Subject: Walking toy pig for next year's range

Hello,

We sell toys to families with children from three years up, and our customers keep asking for an animal that seems alive. Please design a walking toy pig for us. We plan to sell 60,000 a year.

It should have soft plush over its head, ears and back, a collar with a bell, and a pacifier on a ribbon that the child takes out and puts back. The pig should notice the pacifier and a pat on its back, and answer with sounds. It walks straight ahead on a hard floor at 40 mm/s or more, and needn't steer. Its nose should move while it walks, and also while it stands still. Switched off, it must stand by itself.

It has to fit a carton of 240 x 150 x 170 mm inside (length, width, height) and weigh no more than 400 g with batteries. It runs on ordinary AA alkaline cells at 4.5 V, and may draw 2 W while it walks.

Children are rough. They'll lean on its back with 110 N, force a foot with 30 N and press the nose with 50 N. They'll also hold the legs while it's walking, and that mustn't break anything. It will fall from a table, 0.8 m high, and the batteries must stay inside.

It's for dry rooms indoors. It must pass EN 71-1 and EN IEC 62115. Parents should need a tool to reach the batteries, and the cover's fastener must not come loose from it and get lost.

We look forward to your proposal.

Kind regards,
Product management, preschool toys

# The design

**What the brief comes down to**

Two motions are needed, and the nose must also run without the legs. The hard cases are a child's weight on thin legs, a held leg, and a large head ahead of the front feet. If every foot slid at a friction of 0.5, a 400 g pig would need 3.9 N x 0.5 x 12.6 mm = 25 N mm at the crank (the 12.6 mm comes from decision 2).

**Design decisions**

1. **One motor does both jobs.** A second motor would add a 20 x 15 x 25 mm can, another reduction and another bridge. Instead, the third gear rides on a swing arm. Forward, it meshes with the crank wheel and the pig walks. In reverse, it swings 9 degrees up and only the nose runs. The shafts then stand 13.4 mm apart, and the tooth tips need 13.0 mm. A 4.3 N spring drags on this gear, so the motor's direction moves the arm.

2. **The front hips circle.** Four legs rocking on fixed pivots would slide back as far as they step forward. So each front leg rides on a crank pin of 3 mm throw, and a slot in its lever slides over a fixed stud 11.6 mm above the crank shaft. The leg swings 15 degrees each way, and the foot moves 3 x 48.6 / 11.6 = 12.6 mm each way and lifts. The hind legs rock on fixed hips, driven by side links. The two cranks stand half a turn apart, and one flat on the shaft sets that.

3. **The reduction is 81:1.** There are four stages of 3:1 at module 0.5. At 7,500 rpm the crank turns at 93 rpm. A motor torque of 1 N mm gives 81 x 0.87^4 = 46 N mm, against the 25 needed. The nose's cam wheel turns at 40.5:1, about three strokes a second. Every mesh pairs acetal with nylon.

4. **A clutch protects the teeth.** Without one, and with the motor holding, 30 N on a front foot puts 30 x 12.6 = 378 N mm on the crank. That is 42 N on a tooth 2.5 mm wide, or 42 / (2.5 x 0.5 x 0.3) = 112 MPa, where acetal yields near 65. So the crank wheel drives the shaft through six sloped face teeth. Their spring gives 1.9 N/mm x 3.7 mm = 7 N. I expect slip between 50 N mm greased and 80 dry.

5. **The cranks are zinc.** With 110 N on the back, 36 mm behind the origin and between hips at 3 and 57 mm, the front takes 43 N. If one leg carries it all, 18.5 mm out from the pin's root, the 5 mm pin sees 43 x 18.5 / 12.3 = 65 MPa. That is acetal's yield, but easy for die-cast zinc, which yields near 220. Even with all 110 N over one front leg, the pin sees 110 x 18.5 / 12.3 = 165 MPa.

6. **The side links are steel, 5 x 1 mm.** A force of 30 N on a hind foot puts 30 x 36 / 11.6 = 93 N in the link. Over 55 mm it buckles at about 285 N.

7. **The cells lie low and far back.** Three AA cells give the 4.5 V. Side by side in the belly, their middle is 60 mm behind the crank shaft. Above the shaft, they would shift the centre of mass forward by 69 g x 60 / 320 g = 13 mm, close to the front feet. For the same reason the speaker sits in the rump, and the head's wall is 1.2 mm where the body's is 1.5.

8. **The shells split into left and right halves.** Upper and lower halves would cut through the hind bushes and the front hip openings, or need slides to form them. With a seam down the middle, the gearbox is laid into one half along its own shafts. All shell screws enter from the left. Plugs close the wells in cheek, temple and chest, and plush hides four more. The rump's well stays open.

9. **The nose is pulled in and sprung out.** An eccentric draws the push rod back 2.5 mm, and a spring of 1 to 1.6 N returns it. A rod fixed to the eccentric would take a child's push into the gears. Here the snout can be pressed at any time, and after 2.9 mm it meets four ribs in the head.

10. **The pacifier plugs into the lips.** An O-ring grips its 5.8 mm teat, squeezed by about a fifth, and a switch behind senses the teat. A copper foil under the back senses the pat through shell and plush.

11. **The battery door has one captive screw and two tabs.** Ribs between the cells stiffen it against a fall.

**Making, at 60,000 a year**

- Shells, legs, snout, door and battery box: injection moulded ABS. The body's openings for front hips, door, switch and sound lean 3 degrees, since mould steel shuts on steel there.
- Collar: moulded polypropylene, screwed. Bell: moulded ABS, glued round two Ts.
- Gearbox case and cover: moulded acetal, since they are the bearings of the cranks and cam wheel.
- Gears, levers and clutch dog: moulded acetal or nylon. Cranks: die-cast zinc.
- Side links and contacts: stamped. Crank shaft: hardened 3.5 mm wire with a ground flat. Selector pin: cold headed.
- Hood and ears: plush stretched over a pad and trimmed. Tail: die cut.
- Bought: 130-size motor, speaker, switches, O-ring, screws, gear pins, ribbon and ear filling.

**Wiring**

- A 38 x 26 mm board sits on the battery box. Motor, speaker and supply have different plugs. Mouth switch and foil share a type and pin-out, so a swap does no harm.
- Only the mouth's two leads pass through the neck, clipped about 20 mm from the push rod.

**Assembly and service**

1. Press the gear pins into the case; fit motor, pinion, gears, swing arm and clutch; close the cover.
2. Press on the cranks; add the hind axle, push rod with snout, and right linkage.
3. Fit contacts, switch and board to the battery box.
4. Lay foil, gearbox, battery box and speaker in the right body half. Add the right head half and plug in the leads while all lies open.
5. Add the left linkage; close the body, then the head.
6. Fit collar, bell, legs, caps, plugs and eyes; glue on the hood.
7. Fit cells, door, pacifier and ribbon.

Parents can change the cells. The rest is closed for good, since the hood is glued over shell screws.

**Check against the brief**

| Target | Verdict |
|---|---|
| 240 x 150 x 170 mm | Met: about 216 from pacifier ring to tail, 131 over the ears, 148 high |
| 400 g | Estimated at 320 g, or about 363 with the plush counted as solid; to be weighed |
| Straight ahead, 40 mm/s | To be tested. Left and right steps should cancel each other's yaw. Mean stroke 22 mm x 2 x 1.54 a second = 68 mm/s without slip |
| Nose moves walking and standing | Provided; the selector is to be tested in every position |
| Sounds, pacifier and pat | Provided; the foil's sensitivity through plush is to be tested |
| Stands when off | Expected: centre of mass about 19 mm behind the crank shaft; to be tested |
| AA cells, 4.5 V | Met |
| 2 W | To be tested. 0.3 A x 4.5 V = 1.35 W, plus up to 0.5 W of sound |
| 110 N on the back | Crank pin holds by the sum above; the rest to be tested |
| 30 N on a foot | Link holds by the sum above; the rest to be tested |
| 50 N on the nose | To be tested |
| Held legs | Clutch provided; its slip torque is to be tested |
| 0.8 m fall | To be tested |
| Tool, captive fastener | Provided: it takes a screwdriver, and a nylon washer of 2.1 mm bore keeps the screw's 2.5 mm thread in the door, though the door itself lifts right off. The washer's hold is to be tested |
| EN 71-1, EN IEC 62115 | To be tested |

Weak spots, of which I accept all but the last:

- The front feet stroke 25 mm and the hind feet 19, so the feet scuff, and the pig should yaw by about 3 degrees each way.
- The greased clutch slips only a little above the 46 N mm that the motor gives.
- The nose can't rest while the pig walks.
- The cheek well keeps a thin rim, backed by its glued plug.
- Some inside corners of the body, at the roots of bosses and ribs, stay sharp. This one I leave open: where they carry load, they need a radius, such as the 0.6 mm at the head's screw bosses, before the moulds are cut.

design.py (build123d, millimetres) builds the pieces and their assembly, and ends with product, the parts list, where each made piece names the folder of its shop programs. Its other words: bodies: what moves as one, the first standing still; joins: how the copies of a body hold; joints: a tree, each at 0 in the pose drawn; holds_by: the pair that keeps a setting, or hand, or load; stops: copies that meet at the end of a range; loops: pins that close a linkage; couples: gears, screws, belts and cables; followers: pushed along until they touch; springs: their two ends; cables: drawn only; order: each copy with the way it comes from, and how far; show: about six seconds of the product at work; comes_out: pulls right out; along: threaded on before the wire is fixed; slings: cloth or cord fast to two bodies; in_place: wound, tied or threaded where it sits; yearly: how many are made in a year; spec: the ratings, loads, sizes and flows of such a product; turn: leaves its place by turning; drives: what moves each axis. Part 1 of 3:

FILE: design.py
"""Walking toy piglet. Millimetres and degrees; z up, it looks along -y, its left side is +x."""

import functools
import math

from build123d import *


# ---------------------------------------------------------------- moulding
WALL, HEAD_WALL = 1.5, 1.2  # the head overhangs the front feet, so it is kept light
DRAFT, RIB_T = 0.6, 1.2
LEAN = math.tan(math.radians(DRAFT))
SHUT_OFF = 3  # the edges of an opening in a shell lean so much, since the mould's steel shuts on steel there
TAPER = math.tan(math.radians(SHUT_OFF))
WALL_R, BOSS_R, RIB_R = 0.75, 0.6, 0.4  # inside corners: between walls, and at the roots of bosses and ribs
FAR = 60  # beyond either side of the shells

# ---------------------------------------------------------------- skins
# A skin is a blend of rounded masses: middle y and z, half width, half length, half height, fullness (2 is an ellipsoid), tilt.
SKULL = (-32.7, 99.5, 46.3, 39.3, 37.8, 2.85, 0)
JOWLS = (-45.5, 62, 52.5, 31, 30.5, 2.2, 0)
MUZZLE = (-66, 63, 14.5, 13, 19, 2.2, 0)
THROAT = (-19, 65.5, 43.5, 23, 31, 2.1, -28)
BARREL = (37, 47, 34.5, 58, 31.5, 2.7, 0)
CHEST = (1, 59.5, 39, 20, 32, 2.2, -28)
BELLY = (52, 24.3, 31, 40, 10, 5, 0)
RUMP = (83, 32, 26.5, 18, 19.5, 3.4, 0)  # room for the cells, far back
NAPE = (18, 83, 36.5, 35, 20.5, 2, -45)  # the hood bridges the neck
HEAD = (((SKULL, JOWLS, MUZZLE, THROAT), 4.5),)  # masses, width of their blend
BODY = (((BARREL, CHEST, BELLY, RUMP), 3),)
HOOD = (*HEAD, *BODY, ((NAPE,), 3))
EAR = ((((-8, 8, 8, 10, 9.5, 2.4, 0), (-1.5, -12, 3.5, 13, 12.5, 2.7, 0)), 2.5),)  # an ear, inside its filling
DRAPE = 4.5  # width of the blend between skins
# Middle y and z of each skin, its rough half sizes, and the points along each side of its surface
SPREAD = {HEAD: (-35, 80, 50, 45, 52, 35), BODY: (38, 47, 34, 62, 34, 41), HOOD: (0, 72, 44, 78, 58, 45), EAR: (-4, -3, 6, 14, 22, 21)}
BELLY_Z = 16.5
# The seam is stepped: a tongue on the inner half of one wall lies in a rebate of the other, by turns from the left (1) and the right; y and z of each stretch
LIP_H, LIP_PLAY = 1.2, 0.06
HEAD_LIPS = {1: [((-80, -39), (105, 140)), ((0, 12), (97, 110)), ((-49, -28), (25, 40))], -1: [((-80, -60), (88, 103)), ((-27, 12), (112, 140)), ((-72, -51), (25, 42))]}
BODY_LIPS = {1: [((56, 86), (63, 90)), ((5, 23), (10, 24))], -1: [((24, 54), (70, 85)), ((-7.5, 2), (10, 24))]}

# ---------------------------------------------------------------- neck and collar
NECK_TILT = 28
NECK = Plane((0, -6, 61), (1, 0, 0), (0, -math.cos(math.radians(NECK_TILT)), math.sin(math.radians(NECK_TILT))))  # z points to the head
NECK_GAP = 3.5  # half the groove that the collar lies in
SPIGOT = (30, 26)  # half axes of the body's neck tube
NECK_FLANGE, NECK_FLANGE_T = 2, 1.6
FIT = 0.15  # play between mouldings
COLLAR, COLLAR_BORE, COLLAR_WEB = (42.5, 37), (39, 30.4), 1.4
COLLAR_SCREW_V = 33.6
COLLAR_FLAT = 0.6  # off its top edge, under the hood, where the gate is trimmed
COLLAR_RECESSES = [(-26, -16), (-11, -1), (4, 14), (17, 26)]  # from, to, up the collar
COLLAR_RECESS_W, COLLAR_RECESS_DEPTH = 2.8, 2.4
BELL_AT, BELL_R, BELL_WALL = (-27.5, 24), 7.4, 2
BELL_BAND_R, BELL_BAND_W, BELL_BAND_TILT = 8.9, 2.6, -12
BELL_BASE_R, BELL_BASE_Y = 6.4, (-24, -10.6)
BELL_EYE, BELL_EYE_D = (-29.6, 27), 4.2
# Two Ts hold the bell against a twist: place along the neck, neck and head across, half width
COLLAR_TONGUE, CHEST_TONGUE, TONGUE_L = (0, 2, 4.2, 2.4), (-10, 3, 5.4, 3.2), (1.7, 1.3)  # the last: neck and head long

# ---------------------------------------------------------------- face
EYE_AT, EYE_TURN, EYE_RISE = (24.6, -67.4, 89.4), 24, 4
EYE_R, EYE_DOME, EYE_FULLNESS, EYE_LAND = 14.6, 7.1, 2.4, 1.1  # the land is the least thickness that fills
EYE_SPIGOT_R, EYE_SPIGOT_DEPTH, EYE_WINDOW_AT, EYE_WINDOW_R = 9.8, 1, (25.1, -61, 89.5), 10.2
LASHES = [((30.6, -66.4, 98.6), (39, -58.8, 102.6)), ((34.4, -64.4, 93.6), (41.7, -55.2, 98))]  # root and tip
LASH_R, LASH_ROWS = 1.8, ((1.04, -2), (1.02, 0), (1, 1.5), (0.88, 2.2), (0.62, 2.7), (0.3, 2.9))  # share of its outline, height
SNOUT_Z, SNOUT_FACE_Y, SNOUT_BACK_Y = 71, -86, -72.2
SNOUT_FACE, SNOUT_BASE = (17.3, 12.5, 12.2), (18.5, 14, 13)  # half width, height above and below the axis
SNOUT_CHEEK, SNOUT_EDGE_R, SNOUT_GAP = 2, 2.2, 0.3  # it is widest so far below its axis
SNOUT_FLANGE, SNOUT_FLANGE_T = 1.4, 1.3
SNOUT_STOPS, SNOUT_NOTCH = ((16.5, 66.5), (14.8, 77)), 3.8  # x and z of each stop rib's tip, far apart, so that a press on the rim doesn't tip the snout in; depth of the notch
NOSTRIL_X, NOSTRIL_Z, NOSTRIL, NOSTRIL_DEPTH = 6.7, 70.4, (3.1, 4.8), 5
MOUTH_Z, MOUTH_D = 47.5, 6
SHIELD_Y, SHIELD_T, SHIELD_EDGE_R = -87, 1.7, 1
SHIELD = [(0, 10.2), (4.5, 11.3), (10, 12.4), (15.3, 10), (17.2, 3), (14.3, -4.8), (7.5, -10.7), (0, -12.7)]  # half the heart, about the mouth
BUTTON_R, BUTTON_H = 8.8, 3
RING_Z, RING_T, RING_W, RING_BAR, RING_TIP_Y, RING_EDGE_R = 49.6, 3.2, 15.6, 3.3, -102, 1.1
TEAT_END_Y, TEAT_BORE, TEAT_EDGE_R, LIPS_D, LIPS_FUNNEL = -73.2, 3, 1, 10, 1.25  # the funnel finds a teat that is 2 mm off
GRIP, GRIP_GROOVE, GRIP_Y = (5.5, 1.2), (7.7, 1.6), -82.8  # O-ring 5.5 x 1.2 in the lips, which the teat squeezes by a fifth; its groove across and wide
RIBBON_W, RIBBON_T = 3.8, 0.3
# The ribbon's loop from the bell through the ring and back: a point, and the way its width lies there
RIBBON = [((0, -29.6, 27), (0, 1, 0)), ((6.5, -29.6, 27), (0, 1, 0)), ((12.5, -33, 23), (0.3, 1, 0)), ((13, -39, 17), (0.5, 1, -0.5)), ((9.5, -49, 14.5), (1, 0.6, -0.5)),
          ((4.5, -61, 14), (1, 0.4, 0)), ((0, -75, 17.5), (1, 0.3, 0.2)), ((-2, -87, 24.5), (1, 0, 0.2)), ((-2.5, -95, 34), (0.3, -1, 0)), ((-1, -96.5, 42), (0, -1, 0)),
          ((1.5, -95.5, 49.5), (0, -1, 0)), ((5.5, -95.5, 51.8), (0, -1, 0)), ((9, -95.5, 49), (0.2, -1, 0)), ((9.5, -96, 40.5), (1, -0.6, 0)), ((10, -92, 30), (1, 0, 0.2)),
          ((7, -80, 22), (1, 0.2, 0)), ((0.5, -62, 23.5), (1, 0, -0.7)), ((-6.5, -45, 27), (0.8, 0, -1)), ((-10.5, -34, 27), (0.3, -0.6, -1)), ((-6.5, -29.7, 27), (0, -1, -0.4)),
          ((-0.3, -29.6, 27), (0, -1, 0))]

# ---------------------------------------------------------------- plush
PLUSH_T = 2.8  # backing and pile; the knit stretches over the shells and is glued to them, and the seam allowances are left out
HOOD_EDGE = [(-92, 103), (-72, 103.6), (-56, 105.4), (-44, 103.4), (-33, 96), (-24, 85), (-17, 72), (-11, 63), (-3, 58), (4, 54), (12, 51),
             (19, 43), (23, 34.5), (31, 31.5), (38, 33.5), (41.5, 41), (47, 48.5), (57, 52), (68, 51.5), (78, 51.5), (87, 52.3), (93, 54), (99, 56.6), (108, 61)]
EAR_T, EAR_LOFT, LINING_T = 2, 2.5, 2  # the filling stands EAR_LOFT off that form
EAR_TURN = 25
EAR_PLANE = Plane((50, -11, 125), (math.sin(math.radians(EAR_TURN)), -math.cos(math.radians(EAR_TURN)), 0), (0, 0, 1))  # x faces forward, y outward
EAR_ROOT = [(-32, 12.8), (-21, 8.4), (-13.4, 2.4), (-8.2, -5.5), (-5.6, -15), (-5, -25), (-4.8, -34)]
LINING = [(-4, 17), (-3.8, 11), (-6.6, 5), (-5.6, -1), (-2.8, -7), (-1.6, -14), (-0.6, -19.8), (7, -20.8), (14, -18), (15.4, -10), (12, -2.5), (7.8, 3.5), (6.6, 11.5), (2.5, 18)]
TAIL_AT, TAIL_R, TAIL_W = (96.5, 60), 6, 4.5

# ---------------------------------------------------------------- legs
CRANK, CRANK_TURN = (3, 37), 15  # y and z of the crank shaft; the left pin stands so far above its rearmost point
THROW, ROCKER, LINK_L = 3, 11.6, 55  # crank radius; crank shaft to guide stud and hind lever; side link
HIND_HIP = (57, 36)
LEG_X, FLANK_X = 33, 32.4  # inner face of the legs, floor of the hip recesses
# Rows down from the hip: z, front and rear edge, thickness
FRONT_ROWS = ((0, -11.7, 11.7, 16.5), (-10, -9.2, 12, 16.2), (-20, -6.6, 11.6, 15.6), (-28, -6.8, 11.2, 16.6), (-33, -8.4, 11.2, 18.6), (-39, -10.4, 11.4, 19.8))
HIND_ROWS = ((0, -13.8, 13.8, 15), (-10, -11, 13.8, 13.9), (-20, -5, 13.6, 12.2), (-28, -3, 14.4, 11.4), (-33, -4, 15.6, 11.8), (-39, -6, 16.4, 12.2))
FRONT_CROWN, HIND_CROWN = 11.7, 13.6  # height of the round top above the hip
LEG_FULLNESS, LEG_WALL, LEG_DRAFT, SOLE_EDGE_R = 2.5, 1.5, 1, 2.4
FRONT_SOLE, HIND_SOLE = (-4.5, 37.3), (-1.4, 36.4)  # rocker soles: y of the middle, radius; the front ones bear ahead of their hips
CAP_D = 11
HIP_OPENING_R, FRONT_RECESS_R, HIND_RECESS_R = 9, 15.8, 15
SHOULDER_NICK = ((-8.5, 48), 7)  # blunts the edge between the front recess and the collar's groove
FRONT_FLARE, HIND_FLARE = (13, 0), (7, 7)  # toward the floor a recess widens by so much, and leans so far back
FRONT_POST, HIND_POST, POST_END_X = (8.4, 7), (7.6, 6), 42  # the keyed post that a leg sits on: across, and over its flats
SOCKET_X, HIP_FLOOR = 35.3, 1.5

# ---------------------------------------------------------------- screws of the shells, all driven from the left
SHELL_SCREW, SMALL_SCREW, PILOT = 2.6, 2.3, 0.8  # a pilot hole is that share of its screw
WELL_D, WELL_WALL, WELL_FLOOR, BOSS_D, BOSS_SOCKET, PILOT_DEPTH, BOSS_CORE_D = 5.6, 1.2, 1.6, 5, 1.2, 9, 2.8
CHEEK_SCREW, TEMPLE_SCREW, CHEST_SCREW = (-62, 45), (-32.8, 84.5), (-12.6, 29)
PLUGS = {CHEEK_SCREW: (8.2, 23), TEMPLE_SCREW: (9, 41), CHEST_SCREW: (7, 12)}  # diameter, x of the seat
GATE_RELIEF = (2.6, 1.3, 0.5)  # in the seat of a plug or cap, for the stub of the gate on its rim: wide, in from the wall, deep
CROWN_SCREWS = [(-57, 121), (-4, 105)]  # under the hood
LUG_SCREWS, RUMP_SCREW = [(16, 80), (50, 70)], (97.6, 28)  # those through the gearbox's lugs, and the one behind the cells
RUMP_NICK = (18.5, 5)  # the rear edge of that well is cut back, where it would run out to a feather: from this x, so wide
# A right boss under bare skin is short and cored to its root: x of the joint, depth of the pilot hole. Those under the hood are cored from outside.
SHORT_BOSSES = {CHEEK_SCREW: (-21, 13.6), TEMPLE_SCREW: (-33, 14), CHEST_SCREW: (0, 17), RUMP_SCREW: (0, 24)}
LUG_PEG, LUG_PEG_D = (-2.4, 24), 3

# ---------------------------------------------------------------- gear train, greased
MODULE, PRESSURE, SHIFT, BACKLASH = 0.5, 20, 0.35, 0.1  # pinions are shifted out, wheels in
PINION, WHEEL, LAST_PINION, CRANK_WHEEL, CAM_WHEEL = 10, 30, 12, 36, 45  # 81:1 to the crank, 40.5:1 to the cam
GEAR_3_WAY, CAM_WAY, MOTOR_WAY = 60, 90, 50  # directions from shaft to shaft
FACE, PLANES = 2.5, (4, 7, 10, 13.5)  # face width, and x at which each stage begins
PIN_D, PIN_L, PIN_PLAY, PIN_PRESS, GEAR_BORE, GEAR_HUB_D = 2, 20, 0.12, 0.04, 2.15, 3.8
PINS_X, PIN_BOSS_X = (1.9, -0.9), 5.4  # where the pins of gears 1 and 2 bottom in the case, and the top of the first one's boss
GEAR_END_X = 16.3
GATE_POCKET = (4.5, 2.4, 0.6)  # in the web of gears 1 to 3, for the stub of the gate: from the axis, across, deep
SELECTOR_SWING = 9  # in reverse gear 2 swings gear 3 up and out of the crank wheel
ARM_X, SELECTOR_PIN_X, SELECTOR_HEAD = (2.6, 6.8), 3.5, (3.4, 2)  # the swing arm; where its pin bottoms; the pin's head, across and long
DRAG_SPRING = (0.4, 3.2, 4, 4.9, 3.2)  # between arm and gear 3: its drag swings the arm and keeps it there, whichever way up the pig is held
CASE_X, CASE_FLOOR, CASE_WALL, COVER_X, BEARING_X = 1, 1.5, 1.1, 18.6, 22
CASE_SCREWS = [(41, 41.2), (41, 66), (-1.5, 54)]
CRANK_CASE_R, CAM_CASE_R, CORNER_R, LUG_R = 11.2, 13.4, 3.5, 4.1
CASE_NOTCH = ((17.5, 34.8), -2.5)  # a hollow corner over the switch and its leads
MOTOR_CAN, MOTOR_EDGE_R, MOTOR_SLEEVE_L = (20, 15, 25), 1, 13  # 130 motor: across, over the flats, long; the front edge of its drawn can
MOTOR_BOSS, MOTOR_END, MOTOR_SHAFT, MOTOR_STOP = (6, 1.6), (10, 2.3), (2, 9.5, 38), (8.4, 6)  # shaft: across, ahead of the face, long; the ring that backs the end cap
SHAFT_D, SHAFT_FLAT, SHAFT_X, PRESS = 3.5, 0.5, 23.3, 0.08  # with its one flat, the cranks fit only half a turn apart
END_CHAMFER = 0.3  # on shaft, axle and pin
KNURL_PRESS = 0.02  # on the motor's shaft and the selector pin, drawn plain; the crests of their knurls stand 0.1 higher
DOG_D, DOG_SLEEVE_D, DOG_TEETH, DOG_TOOTH = 13, 5.4, 6, (3.9, 6.2, 3.1, 0.9, 0.8)  # tooth: radii, root and tip width, height; its flanks lean 54 degrees
CLUTCH_SPRING = (0.7, 7.2, 4, 12.7, 9)  # wire, outer, coils, free, fitted: 7 N, and 8.6 N with the teeth out, so the clutch slips at 50 N mm greased and 80 run dry
CLUTCH_SEAT_X, SLEEVES_MEET_X = 3.5, 8  # the dog is pressed on until it meets the spring seat, which sets the spring
JOURNAL_D, CRANK_D, CRANK_PIN_D, PIN_DRAFT, STUD_D, RUN = 6.4, 12.4, 5, 0.7, 5, 0.2  # RUN: play of a moulded bearing
CRANK_PILOT_D = 2.1  # at its mouth, in the crank pin's end: a tapping screw needs a wider hole in zinc than in plastics
CRANK_X, LINK_X, LEVER_X, SLOT_FACE_X = (22.3, 24.5), (24.7, 25.7), (25.9, 29.7), 28.3
LINK_W, LINK_BLEND_R, WASHER_D = 5, 3, 8  # the steel link buckles at 280 N, three times what 30 N on a hind foot put in it
AXLE_D, AXLE_X, AXLE_EAR_R = 2, 32, 1.85  # it holds the hind levers in line with their bushes while the body is closed
LEVER_R, LEVER_WAIST, LEVER_TIP_R, HIND_LEVER_R, HIND_TIP_R, EYE_RING_R = 5.6, (8, 6.6), 4.3, 5.4, 3.4, 4.4  # the front lever's tip swings past the neck's wall
HIND_SWING, HIND_STOP, HIND_STOP_D = 15.5, 19, 4.4  # each way: as the link swings a hind leg, and until a hand forces it against its stop in the flank
STUD_BOSS_D, STUD_CORE_D, STUD_WEB, COVER_T = 7.6, 4.4, 3, 1.6
CAM_JOURNAL_D, CAM_BORE, CAM_PIN_D, SNOUT_STROKE = 7.4, 4.6, 4, 2.5
SNOUT_STOP = SNOUT_STROKE + 0.4  # pressed in by hand, the snout meets the head before its rod meets the guides
ROD_X, ROD_PLATE_Y, ROD_SLOT_W = (-2.6, 0.2), (-69.2, -67.4), 6.2
GUIDE_SCREWS_Y, SPRING_SEAT_Y = (6.5, -4.8), -9
ROD_SPRING = (0.3, 3.6, 8, 16, 12)  # 1 N with the snout out, 1.6 N with it in
LEAD_CLIPS, LEAD_LANES = [(32, 60), (9, 62)], (21, 22)  # y and z of the clips on the cover, x of each lead in them

# ---------------------------------------------------------------- supply and electrics
CELL_D, CELL_L, CELL_PITCH, CELL_Z = 14.3, 50.3, 15.6, 25.6  # IEC LR6
BAY_X, BAY_Y, BAY_Z, BOX_WALL = 22.9, (34.5, 91.5), (18.5, 33), 1.5  # far back, where the cells balance the head
BOX_NOSE, BOX_NOSE_Z = (24, 24), 26.8  # half width and front of the block that takes switch and door screw
DIVIDER_Z, SHOULDER_Z, SHOULDER_GAP, SHOULDER_T = 24.6, 22.1, 6, 1.2  # only a plus pip passes between the shoulders, 0.5 ahead of its contact
SIGN, SIGN_Y, AXLE_GROOVE = (6, 1.2, 0.3), 10, ((53.5, 59), 0.5)  # polarity signs in the roof: long, wide, deep, from the wall; room for the axle's ears
DOOR_Y, DOOR_Z, DOOR_SCREW_Y, DOOR_EAR, DOOR_EAR_R, DOOR_EAR_Z = (34, 92.7), (16.6, 18.1), 28.5, 8.6, 4.3, 20.9  # DOOR_Y: its opening at the seam; DOOR_EAR: half width of its tongue
DOOR_GAP = 0.45  # at its ends
DOOR_SEAT_Z, DOOR_WASHER, DOOR_SCREW_WAIST = 19, (4.6, 2.1, 0.5), (1.8, 2.4)  # the washer's bore lies inside the thread, on the screw's waist
DOOR_RIB_T, DOOR_RIB_Z, DOOR_LIP_Z = 1.3, 24.2, 20.5  # tall ribs between the cells, low ones beside them and on the tongue: 190 N bow the door by 1 mm
DOOR_TABS_X, DOOR_TAB = (-CELL_PITCH / 2, CELL_PITCH / 2), (7, 3.5, 2.4)  # wide, reach over the belly's edge, thick
SWITCH, SWITCH_X, SWITCH_KNOB, SWITCH_TRAVEL = (12.7, 6.6, 6.4), -16.4, 3, 2.2
BOX_POSTS = [((31.2, 29), 14), ((80, 36.2), 20), ((44, 27), 24.7), ((76, 27), 24.7)]  # where, and the x at which each ends
STRIP_T, STRIP_R, CONTACT_Z, CONTACT_H, CONTACT_SLOT = 0.4, 0.4, 21, 11.2, 1
PIP_D, PIP_H = 1.8, 1.2  # the embossed button that meets a plus pole, or centres a spring
CELL_SPRING = (0.5, 5.2, 4, 8.6, 4.7)  # 4.3 N on a cell of 49.2 and 6.3 N on one of 50.5; it bears being pressed solid
WING_X, WING = 5.2, ((24, 1.5),)  # bend and straight
TAG_W, TAG_H, TAG_HOLE_D = 3.4, 4.8, 1.2
BOARD, BOARD_CORNER_R, BOARD_AT, BOARD_HOLES = (38, 26, 1.2), 1, (0, 72, 39.5), [(-15.4, 9.4), (15.4, -9.4)]
# JST plugs. Motor, speaker and supply each have a series of their own; the two sensors share a three-way plug and its pin-out, so a swapped lead either doesn't fit or does no harm
# Poles, pitch; the socket's width, depth and height; its height with the plug
EH_2, PH_2, ZH_2, ZH_3 = (2, 2.5, 7.5, 3.8, 6, 8.1), (2, 2, 5.9, 4.5, 6, 8), (2, 1.5, 4.5, 3.5, 4.5, 5.6), (3, 1.5, 6, 3.5, 4.5, 5.6)
SOCKETS = {"J1": (EH_2, -14.2, -9.2), "J2": (ZH_2, -7, -9.3), "J3": (ZH_3, 0.6, -9.3), "J4": (ZH_3, 7.9, -9.3), "J5": (PH_2, 14.8, 9.4)}  # motor, speaker, mouth, foil, supply
SPEAKER_AT, SPEAKER_TILT, SPEAKER = (0, 94.3, 48.7), 22, (27, 2, 15, 5)  # in the rump, against the weight of the head; rim across and high, magnet across, height
SPEAKER_RIBS = (-9.5, 9.5)
SOUND_SLOTS, SOUND_SLOT = (-6.5, -3.5, -0.5, 2.5), (2, 8)  # up the speaker; wide at the seam, half length
SENSOR, SENSOR_Y, SENSOR_TRAVEL = (6, 4.4, 6), -71.4, 1.5
FOIL_X, FOIL_Y = (3, 20), (56, 80)  # under the back, where a pat falls between the feet
LEAD_BEND_R = 3.7


# ================================================================ shapes that several pieces use
def side(x):
    """The side view at x; a sketch on it has the pig's y and z."""
    return Plane.YZ.offset(x)


def polar(at, radius, angle):
    return at[0] + radius * math.cos(math.radians(angle)), at[1] + radius * math.sin(math.radians(angle))


def bearing(a, b):
    """The direction from a to b."""
    return math.degrees(math.atan2(b[1] - a[1], b[0] - a[0]))


def peg(at, d, x0, x1, draft=DRAFT):
    """A round boss or core pin across the pig, d at x0, that narrows toward x1 (widens, if the draft is negative)."""
    place, length = Plane((x0, *at), z_dir=(x1 - x0, 0, 0)), abs(x1 - x0)
    return Solid.make_cone(d / 2, d / 2 - length * math.tan(math.radians(draft)), length, place) if draft else Solid.make_cylinder(d / 2, length, place)


def rib(ys, zs, x0, x1, draft=DRAFT):
    """A rib or pocket across the pig with that section at x0, drafted like a peg."""
    less = abs(x1 - x0) * math.tan(math.radians(draft))
    return Solid.make_loft([Wire.make_polygon([(x, ys[0] + e, zs[0] + e), (x, ys[1] - e, zs[0] + e), (x, ys[1] - e, zs[1] - e), (x, ys[0] + e, zs[1] - e)])
                            for x, e in ((x0, 0), (x1, less))], True)


def block(xs, ys, zs):
    return Solid.make_box(xs[1] - xs[0], ys[1] - ys[0], zs[1] - zs[0], Plane((xs[0], ys[0], zs[0])))


def footed(solid, wall, radius):
    """A boss or rib that stands on the plane of a flat wall, with a fillet all round its root."""
    slab = Solid.extrude(Face.make_rect(400, 400, wall), -wall.z_dir)
    both = solid.fuse(slab)
    return both.fillet(radius, [e for face in both.faces() for wire in face.inner_wires() for e in wire.edges()]) - slab


def blunt(solid, way, radius):
    """A core or boss with the edges of its end toward way rounded."""
    return solid.fillet(radius, solid.faces().sort_by(Axis((0, 0, 0), way))[-1].edges())


def coved(room, features, radius):
    """A shell's room less walls, bosses or ribs, each with a fillet where it meets what stands there before it."""
    for feature in features:
        less = (room - feature).solids()[0]
        room = less.fillet(radius, [e for e in new_edges(room, feature, combined=less) if e.bounding_box().max.X > 0.5])
    return room


def neck_slice(w0, w1, lean0, lean1):
    """What lies from w0 to w1 along the neck; each face leans for draft, toward the head (1) or the body (-1)."""
    edge = [(x, -150, w + lean * LEAN * x) for x, w, lean in ((-5, w0, lean0), (FAR, w0, lean0), (FAR, w1, lean1), (-5, w1, lean1))]
    return NECK * Solid.extrude(Face(Wire.make_polygon(edge)), (0, 300, 0))


def neck_tube(axes, more, w0, w1):
    """An oval cylinder along the neck."""
    return NECK * Solid.extrude(Face(Wire([Edge.make_ellipse(axes[0] + more, axes[1] + more, Plane.XY.offset(w0))])), (0, 0, w1 - w0)).rotate(Axis.Z, 180)


def depth(form, x, y, z):
    """About how far a point lies outside a skin."""
    skins = 0
    for masses, blend in form:
        total = 0
        for cy, cz, rx, ry, rz, n, tilt in masses:
            c, s = math.cos(math.radians(tilt)), math.sin(math.radians(tilt))
            reach = (abs(x / rx) ** n + abs((c * (y - cy) + s * (z - cz)) / ry) ** n + abs((c * (z - cz) - s * (y - cy)) / rz) ** n) ** (1 / n)
            total += math.exp((1 - reach) * min(rx, ry, rz) / blend)
        skins += total ** (blend / DRAPE)
    return LEAN * x - DRAPE * math.log(skins + 1e-300)


@functools.cache
def sections(form):
    """Rows of points over the left half of a skin and a little past its seam, each with its outward normal."""
    cy, cz, rx, ry, rz, count = SPREAD[form]

    def point(u, v):
        u, v = u * math.sqrt(1 - 0.3 * v * v), v * math.sqrt(1 - 0.3 * u * u)
        out = math.hypot(u, v) + 1e-9
        turn, low, high = math.radians(102) * out, 0.05, 2.5
        for _ in range(22):
            t = (low + high) / 2
            p = (t * rx * math.cos(turn), cy + t * ry * math.sin(turn) * u / out, cz + t * rz * math.sin(turn) * v / out)
            low, high = (t, high) if depth(form, *p) < 0 else (low, t)
        rise = [depth(form, *(a + 0.3 * (i == k) for i, a in enumerate(p))) - depth(form, *(a - 0.3 * (i == k) for i, a in enumerate(p))) for k in range(3)]
        return Vector(p), Vector(rise).normalized()

    steps = [2 * i / (count - 1) - 1 for i in range(count)]
    return [[point(u, v) for v in steps] for u in steps]


@functools.cache
def skin(form, offset, past=0):
    """The left half of a skin as a solid, grown by offset, to so far past its seam: one surface lofted through its sections."""
    curves = [Wire([Edge.make_spline([p + n * offset for p, n in row], parameters=list(range(len(row))))]) for row in sections(form)]
    surface = Shell.make_loft(curves).faces()[0]
    return min(Compound(block((-past, 200), (-200, 200), (-200, 200)).split(surface, Keep.ALL)).solids(), key=lambda s: s.volume)


def other_side(part):
    return part.mirror(Plane.YZ)


@functools.cache
def leg_body(rows, crown, sole, wall=0):
    """A leg about its hip, lofted through D sections, with a round top and a rocker sole; with wall, the room in it."""
    (_, front, rear, thick), wires = rows[0], []
    line = Edge.make_spline([Vector(r[1:]) for r in rows], parameters=[-r[0] for r in rows], tangents=[(0.02, 0, 0), (-0.2, 0, 0.05)], scale=False)
    cuts = [(-z, *line.geom_adaptor().Value(z).Coord()) for z in range(-rows[-1][0], 2, -3)]
    for turn in (0, 14, 28, 42, 55, 67, 78, 86):
        c, middle = math.cos(math.radians(turn)), (front + rear) / 2
        half = ((rear - front) / 2 - wall) * c + wall
        cuts.append(((crown - wall) * math.sin(math.radians(turn)), middle - half, middle + half, (thick - wall) * c + wall))
    for z, y0, y1, t in cuts:
        y, half, t = (y0 + y1) / 2, (y1 - y0) / 2 - wall, t - wall
        spots = [(math.sin(a), math.cos(a)) for a in (k * math.pi / 10 for k in range(11))]
        spots = [(s / (r := (abs(s) ** LEG_FULLNESS + abs(c) ** LEG_FULLNESS) ** (1 / LEG_FULLNESS)), c / r) for s, c in spots]
        points = [Vector(t * s, y + half * c * (1 - 0.02 * s), z) for s, c in spots]
        bow = Edge.make_spline(points, [Vector(0.32 * t, -0.01 * half, 0), Vector(-0.32 * t, -0.01 * half, 0)], parameters=list(range(11)), scale=False)
        wires.append(Wire([bow, Edge.make_line(points[-1], points[0])]))
    leg = Solid.make_loft(wires) - (block((-2, 25), (-30, 30), (-50, -20)) - peg((sole[0], 0), 2 * (sole[1] - wall), -1, 24, LEG_DRAFT))
    leg = leg.solids()[0]
    underside = leg.faces().filter_by(GeomType.CONE)[0]
    return leg.fillet(SOLE_EDGE_R - wall, [e for e in underside.edges() if e.bounding_box().max.X > 0.5])


def snout_outline(sizes, y, more=0):
    """The snout's egg-shaped section."""
    half, above, below = (s + more for s in sizes)
    arcs = [Edge.make_ellipse(half, high, Plane((0, y, SNOUT_Z - SNOUT_CHEEK), (way, 0, 0), (0, -1, 0)), 0, 180) for high, way in ((above + SNOUT_CHEEK, 1), (below - SNOUT_CHEEK, -1))]
    return Wire(arcs)


def prism(points, corners=()):
    """A side-view outline, a spline closed by straight lines, drawn right through the pig."""
    edges = [Edge.make_spline([Vector(-FAR, *p) for p in points], periodic=not corners)]
    if corners:
        edges += Wire.make_polygon([(-FAR, *p) for p in (points[-1], *corners, points[0])], False).edges()
    return Solid.extrude(Face(Wire(edges)), (2.5 * FAR, 0, 0))


EYE = Plane(EYE_AT, (math.cos(math.radians(EYE_TURN)), math.sin(math.radians(EYE_TURN)), 0),
            (math.sin(math.radians(EYE_TURN)), -math.cos(math.radians(EYE_TURN)), math.tan(math.radians(EYE_RISE))))  # z looks out
HOOD_CORNERS, EAR_CORNERS = [(108, 160), (-92, 160)], [(30, -34), (30, 30), (-32, 30)]


def belt(circles, x, more=0):
    """The outline at x that runs anticlockwise round circles (middle, radius; negative for a hollow corner), grown by more."""
    ways = [bearing(a, b) - math.degrees(math.acos((r - s) / math.dist(a, b))) for (a, r), (b, s) in zip(circles, circles[1:] + circles[:1])]
    edges = []
    for k, (at, r) in enumerate(circles):
        turn = (ways[k] - ways[k - 1]) % 360 - 360 * (r < 0)
        arc = [(x, *polar(at, r + more, ways[k - 1] + turn * t)) for t in (0, 0.5, 1)]
        after, s = circles[(k + 1) % len(circles)]
        edges += [Edge.make_three_point_arc(*arc), Edge.make_line(arc[2], (x, *polar(after, s + more, ways[k])))]
    return Wire(edges)


def plate(circles, x0, x1, more=0, draft=DRAFT):
    """A solid on such an outline from x0 to x1, drafted like a peg."""
    if not draft:
        return Solid.extrude(Face(belt(circles, x0, more)), (x1 - x0, 0, 0))
    return Solid.make_loft([belt(circles, x0, more), belt(circles, x1, more - abs(x1 - x0) * math.tan(math.radians(draft)))], True)


def pitch_r(*teeth):
    """The pitch radius of a gear, or the centre distance of two."""
    return MODULE * sum(teeth) / 2


def gear(count, shift, x0, x1):
    """An involute spur gear about x with a tooth on +y."""
    r, angle = pitch_r(count), math.radians(PRESSURE)
    base, tip, root = r * math.cos(angle), r + MODULE * (1 + shift), r - MODULE * (1.25 - shift)
    thick = MODULE * (math.pi / 2 + 2 * shift * math.tan(angle)) - BACKLASH / 2

    def flank(radius, tooth, hand):
        roll = math.acos(min(base / radius, 1))
        half = thick / (2 * r) + math.tan(angle) - angle - math.tan(roll) + roll
        return x0, *polar((0, 0), radius, 360 * tooth / count + hand * math.degrees(half))

    edges, low = [], max(base, root)
    for k in range(count):
        for hand in (-1, 1):
            edges.append(Edge.make_three_point_arc(*(flank(radius, k, hand) for radius in (low, (low + tip) / 2, tip))))
            if root < base:
                edges.append(Edge.make_line(flank(root, k, hand), flank(base, k, hand)))
        edges += [Edge.make_line(flank(tip, k, -1), flank(tip, k, 1)), Edge.make_line(flank(root, k, 1), flank(root, k + 1, -1))]
    return Solid.extrude(Face(Wire(edges)), (x1 - x0, 0, 0))


def shaft_section(less, x0, x1):
    """The crank shaft's round with its flat on top, made smaller by less."""
    return peg((0, 0), SHAFT_D - less, x0, x1, 0) & block(sorted((x0, x1)), (-SHAFT_D, SHAFT_D), (-SHAFT_D, (SHAFT_D - less) / 2 - SHAFT_FLAT))


def lead_in(at, d, x, way, size=0.3):
    """The chamfer at the mouth x of a bore that runs on toward way."""
    return peg(at, d + 2 * size, x, x + way * (size + 0.2), 45)


def spigot(at, d, x0, x1, draft=DRAFT):
    """A peg with a chamfer at its end x1."""
    part = peg(at, d, x0, x1, draft)
    return part.chamfer(0.4, None, part.faces().sort_by(Axis.X)[-(x1 > x0)].edges())


def strip(turns, start):
    """The section of a bent strip that runs along +y from start, with its back on z = 0: (bend, straight) one after the other."""
    back, front, at, heading = [], [], (start, STRIP_T / 2), 0
    for bend, straight in turns:
        hand = math.copysign(1, bend)
        middle = polar(at, STRIP_R + STRIP_T / 2, heading + 90 * hand)
        for edges, off in ((back, STRIP_T / 2), (front, -STRIP_T / 2)):
            arc = [polar(middle, STRIP_R + STRIP_T / 2 + hand * off, heading - 90 * hand + bend * t) for t in (0, 0.5, 1)]
            edges += [Edge.make_three_point_arc(*((0, *p) for p in arc)), Edge.make_line((0, *arc[2]), (0, *polar(arc[2], straight, heading + bend)))]
        heading += bend
        at = polar(polar(middle, STRIP_R + STRIP_T / 2, heading - 90 * hand), straight, heading)
    return Face(Wire([*back, *front, Edge.make_line(back[0] @ 0, front[0] @ 0), Edge.make_line(back[-1] @ 1, front[-1] @ 1)]))


# ================================================================ places that follow from the sizes
GEAR_3 = polar(CRANK, pitch_r(LAST_PINION, CRANK_WHEEL), GEAR_3_WAY)
GEAR_2 = polar(GEAR_3, pitch_r(PINION, WHEEL), 0)
GEAR_3_LIFTED = polar(GEAR_2, pitch_r(PINION, WHEEL), 180 - SELECTOR_SWING)
GEAR_1 = polar(GEAR_2, pitch_r(PINION, WHEEL), 0)
MOTOR = polar(GEAR_1, pitch_r(PINION, WHEEL), MOTOR_WAY)
CAM = polar(GEAR_2, pitch_r(PINION, CAM_WHEEL), CAM_WAY)
STUD = (CRANK[0], CRANK[1] + ROCKER)
CASE = [(CRANK, CRANK_CASE_R), CASE_NOTCH, (CASE_SCREWS[0], CORNER_R), (CASE_SCREWS[1], CORNER_R), (CAM, CAM_CASE_R), (CASE_SCREWS[2], CORNER_R)]
CASE_FLOOR_X = CASE_X + CASE_FLOOR
AXLE_ARM = [(CASE_SCREWS[0], 3), (HIND_HIP, AXLE_EAR_R)]
CRANK_PIN_END_X = POST_END_X + HIP_FLOOR + RUN
HEAD_SCREWS = {**{at: SHORT_BOSSES[at][0] for at in (CHEEK_SCREW, TEMPLE_SCREW)}, **dict.fromkeys(CROWN_SCREWS, 0)}  # and the x of each joint
BODY_SCREWS = {**{at: SHORT_BOSSES[at][0] for at in (CHEST_SCREW, RUMP_SCREW)}, **dict.fromkeys(LUG_SCREWS, CASE_FLOOR_X)}
SPEAKER_PLANE = Plane(SPEAKER_AT, (1, 0, 0), (0, *polar((0, 0), -1, SPEAKER_TILT)))  # y runs up its face, z to its magnet
GUIDES = [(y, CAM[1]) for y in GUIDE_SCREWS_Y]
CRANK_PINS = {hand: polar(CRANK, hand * THROW, CRANK_TURN) for hand in (1, -1)}  # 1 is the left side
FRONT_SWING = {hand: bearing(pin, STUD) - 90 for hand, pin in CRANK_PINS.items()}
HIND_STOPS = [polar(polar(HIND_HIP, ROCKER, 90 + way * HIND_STOP), HIND_TIP_R + HIND_STOP_D / 2, 90 + way * (HIND_STOP + 90)) for way in (1, -1)]


def hind_swing(hand):
    """The angle at which the side link holds the hind lever."""
    span = math.dist(HIND_HIP, CRANK_PINS[hand])
    return bearing(HIND_HIP, CRANK_PINS[hand]) % 360 - math.degrees(math.acos((span**2 + ROCKER**2 - LINK_L**2) / (2 * span * ROCKER))) - 90


HIND_PINS = {hand: polar(HIND_HIP, ROCKER, 90 + hind_swing(hand)) for hand in (1, -1)}


def meshed(at, teeth, other, other_teeth, other_turn):
    """The angle at which a gear's teeth stand in the gaps of another's."""
    way = bearing(other, at)
    return way + 180 + 180 / teeth - (other_turn - way) * other_teeth / teeth


GEAR_3_TURN = meshed(GEAR_3, LAST_PINION, CRANK, CRANK_WHEEL, CRANK_TURN)
GEAR_2_TURN = meshed(GEAR_2, PINION, GEAR_3, WHEEL, GEAR_3_TURN)
GEAR_1_TURN = meshed(GEAR_1, PINION, GEAR_2, WHEEL, GEAR_2_TURN)
MOTOR_TURN = meshed(MOTOR, PINION, GEAR_1, WHEEL, GEAR_1_TURN)
CAM_TURN = (meshed(CAM, CAM_WHEEL, GEAR_2, PINION, GEAR_2_TURN) + 180 / CAM_WHEEL) % (360 / CAM_WHEEL) - 180 / CAM_WHEEL
CAM_FACE_Y = CAM[0] - SNOUT_STROKE / 2 * math.cos(math.radians(CAM_TURN)) + CAM_PIN_D / 2  # where the push rod bears on the eccentric
ROD_MIDDLE_X = sum(ROD_X) / 2
TEAT_GUIDED = round(TEAT_END_Y - TEAT_EDGE_R - LIPS_FUNNEL - SHIELD_Y - SHIELD_T - RUN, 1)  # from there on the teat is free in the funnel
DOOR_HEEL_Y = DOOR_Y[1] - TAPER * (DOOR_TABS_X[1] + DOOR_TAB[0] / 2)  # the belly's edge under the door's tabs
BOARD_SCREWS = [(BOARD_AT[0] + x, BOARD_AT[1] + y) for x, y in BOARD_HOLES]
BOARD_TOP = BOARD_AT[2] + BOARD[2]


# ================================================================ head and body shells
# Each half is drawn on the left, and mirrored for the right.
def well_tube(at, joint, wall=WELL_WALL):
    """The tube round a screw's well in a left half, from the joint out through the wall."""
    tubes = [peg(at, WELL_D + 2 * wall, joint, FAR, -DRAFT)]
    if at in PLUGS:
        d, seat = PLUGS[at]
        tubes.append(peg(at, d + 2 * wall, seat - wall - GATE_RELIEF[2], FAR, -DRAFT))
    return tubes


def cup_seat(at, d, seat):
    """The bore that a plug or cap is glued in, with the relief at the top of its floor."""
    (y, z), (wide, inward, deep) = at, GATE_RELIEF
    floor = block((seat - 1, seat), (y - d, y + d), (z - d, z + d)) - rib((y - wide / 2, y + wide / 2), (z + d / 2 - inward, z + d + 1), seat, seat - 2, 10)
    return peg(at, d - 2 * LEAN * deep, seat - deep, FAR, -DRAFT) - floor


def well(at, joint):
    """A screw's well, its clearance hole, the socket for the other half's boss, and the seat of its plug."""
    holes = [peg(at, WELL_D, joint + BOSS_SOCKET + WELL_FLOOR, FAR, -DRAFT), peg(at, SHELL_SCREW + 0.3, joint - 1, joint + 4, 0),
             peg(at, BOSS_D + FIT, joint + BOSS_SOCKET, joint - 0.5, -5), lead_in(at, BOSS_D + 2 * FIT, joint, 1, 0.4)]
    return holes + ([cup_seat(at, *PLUGS[at])] if at in PLUGS else [])


def well_tips(screws):
    """The wells that reach past the seam to a short boss."""
    return [peg(at, WELL_D + 2 * WELL_WALL, joint, 0, -DRAFT) for at, joint in screws.items() if joint < 0]


def bosses(screws):
    return [peg(at, BOSS_D - 0.05, max(0, -joint - BOSS_SOCKET), FAR, -0.5) for at, joint in screws.items()]


def boss_tips(screws):
    """The ends of a right half's bosses that stand past the seam and enter their sockets."""
    return [peg(at, BOSS_D, 1, -joint - BOSS_SOCKET) for at, joint in screws.items() if joint >= 0]


def boss_cores(screws, more=0):
    """The holes that core the bosses under the hood from outside, up to a floor behind the pilot hole."""
    return [peg(at, BOSS_CORE_D + more, PILOT_DEPTH + WALL - joint - BOSS_SOCKET - more, 2 * FAR, -0.5) for at, joint in screws.items() if at not in SHORT_BOSSES]


def pilots(screws):
    holes, d = boss_cores(screws), PILOT * SHELL_SCREW + 0.1
    for at, joint in screws.items():
        tip, deep = -joint - BOSS_SOCKET, SHORT_BOSSES[at][1] if at in SHORT_BOSSES else PILOT_DEPTH
        holes += [peg(at, d, tip, tip + deep, 0.5), lead_in(at, d, tip, 1)]
    return holes


def seam_strips(form, insets, stretches, x0, x1, more=0):
    """Strips along a half's seam, between two depths under its skin, from x0 to x1, and longer by more at each end."""
    seam, across, strips = form.faces().filter_by(Axis.X).sort_by(Axis.X)[0], Vector(1, 0, 0), []
    middle, marks = seam.center(), [edge @ (k / count) for edge in seam.edges() for count in [1 + int(edge.length / 2)] for k in range(count)]
    for (y0, y1), (z0, z1) in stretches:
        outward = Vector(0, y0 + y1, z0 + z1) / 2 - middle
        run = sorted((p for p in marks if y0 < p.Y < y1 and z0 < p.Z < z1), key=lambda p: outward.cross((p - middle).normalized()).X)
        ways = [(b - a).normalized() for a, b in zip(run[:1] + run[:-1], run[1:] + run[-1:])]
        run = [run[0] - ways[0] * more, *run[1:-1], run[-1] + ways[-1] * more]
        a, b = (Edge.make_spline([p + across * x0 + across.cross(way) * inset for p, way in zip(run, ways)]) for inset in insets)
        strips.append(Solid.extrude(Face(Wire([a, Edge.make_line(a @ 1, b @ 1), b, Edge.make_line(b @ 0, a @ 0)])), across * (x1 - x0)))
    return strips


def tongues(form, wall, stretches):
    return seam_strips(form, (wall / 2, wall - 0.08), stretches, -LIP_H, 0)


def rebates(form, wall, stretches):
    return seam_strips(form, (wall / 2 - LIP_PLAY, wall + 0.5), stretches, -1, LIP_H + FIT, 2 * FIT)


def cross(at, across, x0, x1, draft=DRAFT):
    """Two crossed ribs."""
    return [rib((at[0] - a, at[0] + a), (at[1] - b, at[1] + b), x0, x1, draft) for a, b in ((across / 2, RIB_T / 2), (RIB_T / 2, across / 2))]


def fins(at, across, x0):
    """Crossed ribs on the wall, whose ends make a shoulder at x0."""
    return cross(at, across, x0, FAR, -DRAFT)


@functools.cache
def head_form(inset):
    """Its rear face, which the neck's flange bears on, keeps the full wall."""
    return skin(HEAD, -inset) & neck_slice(NECK_GAP + inset * WALL / HEAD_WALL, 200, 1, 0)


def head_room():
    """The hollow of a half, rounded where the rear face meets the skin."""
    return coved(skin(HEAD, -HEAD_WALL, 1), [neck_slice(-200, NECK_GAP + WALL, 0, 1)], 2 * WALL_R) & block((0, FAR), (-100, 100), (0, 150))


def eye_window():
    return Solid.make_cone(EYE_WINDOW_R, EYE_WINDOW_R + 45 * LEAN, 45, Plane(EYE_WINDOW_AT, z_dir=(0, -1, 0)))


def snout_window():
    return Solid.make_loft([snout_outline(SNOUT_BASE, y, SNOUT_GAP) for y in (SNOUT_FACE_Y - 40, SNOUT_BACK_Y + 1)], True)


def mouth(d, y0, y1):
    """A round on the mouth's axis, d across behind the pacifier's shield, that narrows inward."""
    radii = (d / 2 - LEAN * (y - SHIELD_Y - SHIELD_T) for y in (y0, y1))
    return Solid.make_cone(*radii, y1 - y0, Plane((0, y0, MOUTH_Z), (-1, 0, 0), (0, 1, 0)))


def grip_groove():
    across, wide = GRIP_GROOVE
    return Solid.make_cylinder(across / 2, wide, Plane((0, GRIP_Y - wide / 2, MOUTH_Z), (-1, 0, 0), (0, 1, 0)))


def lips_funnel(ahead=0.5):
    return Solid.make_cone(MOUTH_D / 2 + LIPS_FUNNEL + ahead, MOUTH_D / 2 - 0.2, LIPS_FUNNEL + ahead + 0.2, Plane((0, SHIELD_Y + SHIELD_T - ahead, MOUTH_Z), (-1, 0, 0), (0, 1, 0)))


def sound_slots():
    wide, reach = SOUND_SLOT
    return [SPEAKER_PLANE * rib((v - wide / 2, v + wide / 2), (-12, 0), -1, reach, SHUT_OFF) for v in SOUND_SLOTS]


def speaker_body(more=0):
    rim, rim_h, magnet, high = SPEAKER
    steps = [(0, -more), (rim / 2 + more, -more), (rim / 2 + more, rim_h + more), (rim / 2 - 2.5, rim_h + more), (magnet / 2 + more, high - 1.5), (magnet / 2 + more, high + more), (0, high + more)]
    return Solid.revolve(Face(Wire.make_polygon([(-r, 0, z) for r, z in steps])), 360, Axis.Z)


def speaker_ribs():
    """Two ribs in the rump, notched for the speaker's rim."""
    return [SPEAKER_PLANE * solid for v in SPEAKER_RIBS for solid in (rib((v - RIB_T / 2, v + RIB_T / 2), (-12, 4.6), 0, FAR, -0.5) - speaker_body(FIT / 2)).solids()]


def snout_stops():
    """Two notched ribs that take a knock or a pull on the snout."""
    stop, ahead = SNOUT_BACK_Y + SNOUT_FLANGE_T + SNOUT_STOP, SNOUT_BACK_Y - SNOUT_STOP + SNOUT_STROKE
    ribs = []
    for under, z in SNOUT_STOPS:
        beside = under + SNOUT_NOTCH
        gusset = [(under, stop), (beside, stop), (beside, ahead), (under, ahead), (under, SNOUT_FACE_Y), (FAR, SNOUT_FACE_Y), (FAR, stop + 5.5), (beside, stop + 5), (under, stop + 3)]
        ribs.append(Solid.make_loft([Wire.make_polygon([(x, v, z + hand * (0.45 + LEAN * (x - under))) for x, v in gusset]) for hand in (-1, 1)], True))
    return ribs


def switch_cradle():
    """The crossed ribs that hold the mouth switch."""
    wide, long, high = SENSOR
    y = SENSOR_Y + long / 2
    with BuildPart() as ribs:
        add(rib((y - 0.55, y + 0.55), (MOUTH_Z - high / 2 - 1.5, MOUTH_Z + high / 2 + 1.5), 0, FAR, -DRAFT))
        add(rib((SENSOR_Y - 1.3, SENSOR_Y + long + 1.4), (MOUTH_Z + 0.95, MOUTH_Z + 2.05), 2.3, FAR, -DRAFT))
        add(Pos(0, y, MOUTH_Z) * Solid.make_box(wide + FIT, long + FIT, high + FIT, Plane(Vector(wide + FIT, long + FIT, high + FIT) / -2)), mode=Mode.SUBTRACT)
    return ribs.part.solids()

def head_half(hand, inside, plain, tips, holes):
    with BuildPart() as room:
        add(coved(coved(head_room(), inside, BOSS_R), snout_stops(), RIB_R))
        add([*switch_cradle(), *plain], mode=Mode.SUBTRACT)
    with BuildPart() as half:
        add(head_form(0))
        add(mouth(LIPS_D, SHIELD_Y + SHIELD_T, TEAT_END_Y - 1) & neck_slice(0, 200, 0, 0) & block((0, FAR), (-100, 0), (0, 100)))
        add(room.part, mode=Mode.SUBTRACT)
        add(rebates(head_form(0), HEAD_WALL, HEAD_LIPS[-hand]), mode=Mode.SUBTRACT)
        add([*tips, *tongues(head_form(0), HEAD_WALL, HEAD_LIPS[hand])])
        add([neck_tube(SPIGOT, FIT, 0, NECK_GAP + WALL + 0.6), snout_window(), eye_window(), mouth(MOUTH_D, SHIELD_Y, TEAT_END_Y)], mode=Mode.SUBTRACT)
        add([grip_groove(), lips_funnel()], mode=Mode.SUBTRACT)
        add(holes, mode=Mode.SUBTRACT)
    return half.part


def make_head_left():
    cheek, *others = (well_tube(*screw)[::-1] for screw in HEAD_SCREWS.items())
    return head_half(1, [t for tubes in others for t in tubes], cheek, well_tips(HEAD_SCREWS), [h for screw in HEAD_SCREWS.items() for h in well(*screw)])


def make_head_right():
    return other_side(head_half(-1, bosses(HEAD_SCREWS), [], boss_tips(HEAD_SCREWS), pilots(HEAD_SCREWS)))


def hip_recesses(inset):
    """The flats that the legs swing on."""
    return [blunt(plate([(at, r), ((at[0] + back, 0), r + wider)], FLANK_X - inset, FAR, inset, -2), (-1, 0, 0), BOSS_R + inset)
            for at, r, (wider, back) in ((CRANK, FRONT_RECESS_R, FRONT_FLARE), (HIND_HIP, HIND_RECESS_R, HIND_FLARE))]


def under_belly(inset):
    return Solid.extrude(Face(Wire.make_polygon([(x, -50, z) for x, z in ((-5, 0), (FAR, 0), (FAR, BELLY_Z + inset + LEAN * FAR), (-5, BELLY_Z + inset - LEAN * 5))])), (0, 200, 0))


@functools.cache
def body_form(inset):
    return (skin(BODY, -inset) & neck_slice(-200, -NECK_GAP - inset, 0, -1)).cut(under_belly(inset), *hip_recesses(inset))


def body_room():
    """The hollow of a half, rounded where the front face, the belly and the hind hip's recess meet the skin."""
    front, hind = hip_recesses(WALL)
    return coved(skin(BODY, -WALL), [neck_slice(-NECK_GAP - WALL, 200, -1, 0), under_belly(WALL), hind], WALL_R) - front


def belly_openings(switch):
    """For the battery door, its tongue and, on the right, the switch's knob."""
    knob_x = (SWITCH_KNOB + SWITCH_TRAVEL) / 2 + 0.3 - SWITCH_X
    knob = SWITCH_KNOB / 2 + 0.3 + TAPER * knob_x
    slots = [(DOOR_Y, BAY_X), ((DOOR_SCREW_Y - DOOR_EAR_R - 0.4, DOOR_Y[0] + 2), DOOR_EAR + 0.3)] + [((DOOR_SCREW_Y - knob, DOOR_SCREW_Y + knob), knob_x)] * switch
    return [rib(ys, (0, BELLY_Z + WALL + 0.5 + TAPER * x), -1, x, SHUT_OFF) for ys, x in slots]


def hip_opening():
    """The front lever's post circles in it."""
    return peg(CRANK, 2 * HIP_OPENING_R, CRANK_X[1], FAR, -SHUT_OFF)


def shoulder_nick(more=0):
    at, d = SHOULDER_NICK
    return peg(at, d + 2 * more, FLANK_X - more, FAR, -2)


def rump_nick(more=0):
    (y, z), (x, wide) = RUMP_SCREW, RUMP_NICK
    return rib((y, y + 2 * WELL_D), (z - wide / 2 - more, z + wide / 2 + more), x - more, FAR, -DRAFT)


def body_half(hand, inside, tips, holes):
    flange, bush = NECK_GAP + WALL + FIT, HIND_POST[0]
    with BuildPart() as room:
        add(body_room())
        add([peg(HIND_HIP, bush + 3, LEVER_X[1] + RUN, FAR, -DRAFT), *(peg(at, 3.2, x, FAR, -DRAFT) for at, x in BOX_POSTS), *speaker_ribs(), *inside], mode=Mode.SUBTRACT)
        add([peg(at, HIND_STOP_D, LEVER_X[0] + 1, FAR, -DRAFT) for at in HIND_STOPS], mode=Mode.SUBTRACT)
    with BuildPart() as neck:
        add(neck_tube(SPIGOT, 0, -20, 20) & neck_slice(-NECK_GAP - 1, flange + 1, -1, 1))
        add(neck_tube(SPIGOT, NECK_FLANGE, -20, 20) & neck_slice(flange, flange + NECK_FLANGE_T + 0.6, 1, -1))
        add(block((-FAR, 0), (-100, 100), (0, 150)), mode=Mode.SUBTRACT)
        fillet([e for e in neck.edges() if e.length > SPIGOT[0] and e.bounding_box().max.X < SPIGOT[0] + 1 and abs(NECK.to_local_coords(e @ 0).Z - flange) < 0.1], RIB_R)
    with BuildPart() as half:
        add(body_form(0))
        add(neck.part)
        fillet([e for e in half.edges(Select.NEW) if e.bounding_box().max.X > 0.5], WALL_R)
        add([peg(HIND_HIP, bush + 3, FLANK_X - 1, SOCKET_X - 0.3), *bell_tongue(CHEST_TONGUE, 1.5)])
        add(room.part, mode=Mode.SUBTRACT)
        add(rebates(body_form(0), WALL, BODY_LIPS[-hand]), mode=Mode.SUBTRACT)
        add([*tips, *tongues(body_form(0), WALL, BODY_LIPS[hand])])
        add([neck_tube(SPIGOT, -WALL, -NECK_GAP - WALL - 0.6, 20), hip_opening(), shoulder_nick(), peg(HIND_HIP, bush + RUN, LEVER_X[1], SOCKET_X),
             lead_in(HIND_HIP, bush + RUN, LEVER_X[1] + RUN, 1, 0.7), *(peg(at, HIND_STOP_D / 2, LEVER_X[0], FLANK_X - WALL - 0.3) for at in HIND_STOPS)], mode=Mode.SUBTRACT)
        add([*holes, *sound_slots(), *belly_openings(hand < 0)], mode=Mode.SUBTRACT)
    return half.part


def peg_rest(x0):
    """The ribs that bear the gearbox's lowest lug; a web takes the front legs' load down into the chest."""
    y, z = LUG_PEG
    return [*fins(LUG_PEG, LUG_PEG_D + 1.6, x0), rib((y - RIB_T / 2, y + RIB_T / 2), (BELLY_Z, z), x0, FAR, -DRAFT)]


def make_body_left():
    tubes = [t for screw in BODY_SCREWS.items() for t in well_tube(*screw)]
    web = peg(polar(CHEST_SCREW, WELL_D / 2 + 0.4, 186 - NECK_TILT), BOSS_D + 0.6, 0, FAR, -DRAFT)  # ties the chest's well to the neck
    return body_half(1, [*tubes, web, *peg_rest(CASE_FLOOR_X)], [], [*(h for screw in BODY_SCREWS.items() for h in well(*screw)), rump_nick()])


def make_body_right():
    stop_x, (ring, relief) = MOTOR_CAN[2] + MOTOR_END[1] - CASE_X + RUN, MOTOR_STOP
    backing = peg(MOTOR, ring, stop_x, FAR, -DRAFT) - peg(MOTOR, relief, stop_x - 1, FAR)  # it bears on the motor's end cap, clear of the shaft
    behind_box = rib((BAY_Y[1] + BOX_WALL + 0.4, RUMP_SCREW[0] - 1.5), (RUMP_SCREW[1] - RIB_T / 2, RUMP_SCREW[1] + RIB_T / 2), 0, FAR, -0.5)
    inside = [*bosses(BODY_SCREWS), *(f for at in LUG_SCREWS for f in fins(at, 7.6, 0)), *peg_rest(0), backing, behind_box]
    tips = [*boss_tips(BODY_SCREWS), *(c for at in LUG_SCREWS for c in cross(at, 7.6, 0, -CASE_X))]
    tips += [*cross(LUG_PEG, LUG_PEG_D + 1.6, 0, -CASE_X), *cross(LUG_PEG, LUG_PEG_D - 0.2, -CASE_X, 0.2 - CASE_FLOOR_X)]
    return other_side(body_half(-1, inside, tips, pilots(BODY_SCREWS)))


def screw_plug(at, form):
    d, seat = PLUGS[at]
    with BuildPart() as plug:
        add(peg(at, d - 0.12, seat, FAR))
        add(skin(form, 0), mode=Mode.INTERSECT)
        add(peg(at, d - 2.4, seat - 1, FAR) & skin(form, -1.3), mode=Mode.SUBTRACT)
    return plug.part


def make_cheek_plug():
    return screw_plug(CHEEK_SCREW, HEAD)


def make_temple_plug():
    return screw_plug(TEMPLE_SCREW, HEAD)


def make_chest_plug():
    return screw_plug(CHEST_SCREW, BODY)


# ================================================================ face
def dome_point(across, high, turn):
    """A point of a full dome's section, turn radians from its pole."""
    s, c = math.sin(turn), math.cos(turn)
    reach = (abs(s) ** EYE_FULLNESS + abs(c) ** EYE_FULLNESS) ** (1 / EYE_FULLNESS)
    return Vector(across * s / reach, 0, high * c / reach)


def dome(across, high):
    """A full dome about z, with its like underneath."""
    turns = [k * math.pi / 12 for k in range(13)]
    bow = Edge.make_spline([dome_point(across, high, t) for t in turns], [(across, 0, 0), (-across, 0, 0)], parameters=turns, scale=False)
    return Solid.revolve(Face(Wire([bow, Edge.make_line(bow @ 1, bow @ 0)])), 360, Axis.Z)


def face_at_eye():
    """The head's skin as the left eye sees it, with the film of glue."""
    return EYE.to_local_coords(skin(HEAD, 0.04))


def eye_rim(way):
    """Where the dome stands one land above the face."""
    low, high = 0, math.pi / 2
    for _ in range(20):
        point = dome_point(EYE_R, EYE_DOME, (low + high) / 2).rotate(Axis.Z, way)
        low, high = ((low + high) / 2, high) if depth(HEAD, *EYE.from_local_coords(point)) > EYE_LAND else (low, (low + high) / 2)
    return point.X, point.Y, -EYE_DOME - 1


def lash(root, tip):
    a, b = (EYE.to_local_coords(Vector(p)) for p in (root, tip))
    up = (b - a).cross(Vector(0, 0, 1)).cross(b - a)
    return Solid.make_loft([Wire([Edge.make_ellipse(share * ((b - a).length / 2 + 0.2), share * LASH_R, Plane((a + b) / 2 + Vector(0, 0, high), a - b, up))]) for share, high in LASH_ROWS])


def eye_dome():
    """The dome, trimmed to its rim, and its two lashes."""
    rim = Face(Wire([Edge.make_spline([eye_rim(way) for way in range(0, 360, 30)], periodic=True)]))
    return [dome(EYE_R, EYE_DOME) & Solid.extrude(rim, (0, 0, 20)), *(lash(*ends) for ends in LASHES)]


def eye_spigot():
    return Solid.make_cone(EYE_SPIGOT_R, EYE_SPIGOT_R + 0.1, EYE_SPIGOT_DEPTH + 4.4, Plane.XY.offset(-EYE_SPIGOT_DEPTH))


def eye_hollow():
    return Pos(0, 0, -EYE_SPIGOT_DEPTH - 0.5) * dome(EYE_SPIGOT_R - 1.1, EYE_DOME - WALL + EYE_SPIGOT_DEPTH + 0.5)


def make_eye_left():
    """It lies on the face, and its spigot is glued in the window."""
    with BuildPart() as eye:
        add(eye_dome())
        add(face_at_eye(), mode=Mode.SUBTRACT)
        add(eye_spigot())
        add(eye_hollow(), mode=Mode.SUBTRACT)
    return eye.part


def make_eye_right():
    return other_side(make_eye_left())


def nostrils(more, y0, y1):
    return [Solid.make_loft([Wire([Edge.make_ellipse(NOSTRIL[0] + more - less, NOSTRIL[1] + more - less, Plane((x, y, NOSTRIL_Z), (1, 0, 0), (0, 1, 0)))])
                             for y, less in ((y0, 0), (y1, 0.1 * (y1 - y0)))], True) for x in (-NOSTRIL_X, NOSTRIL_X)]
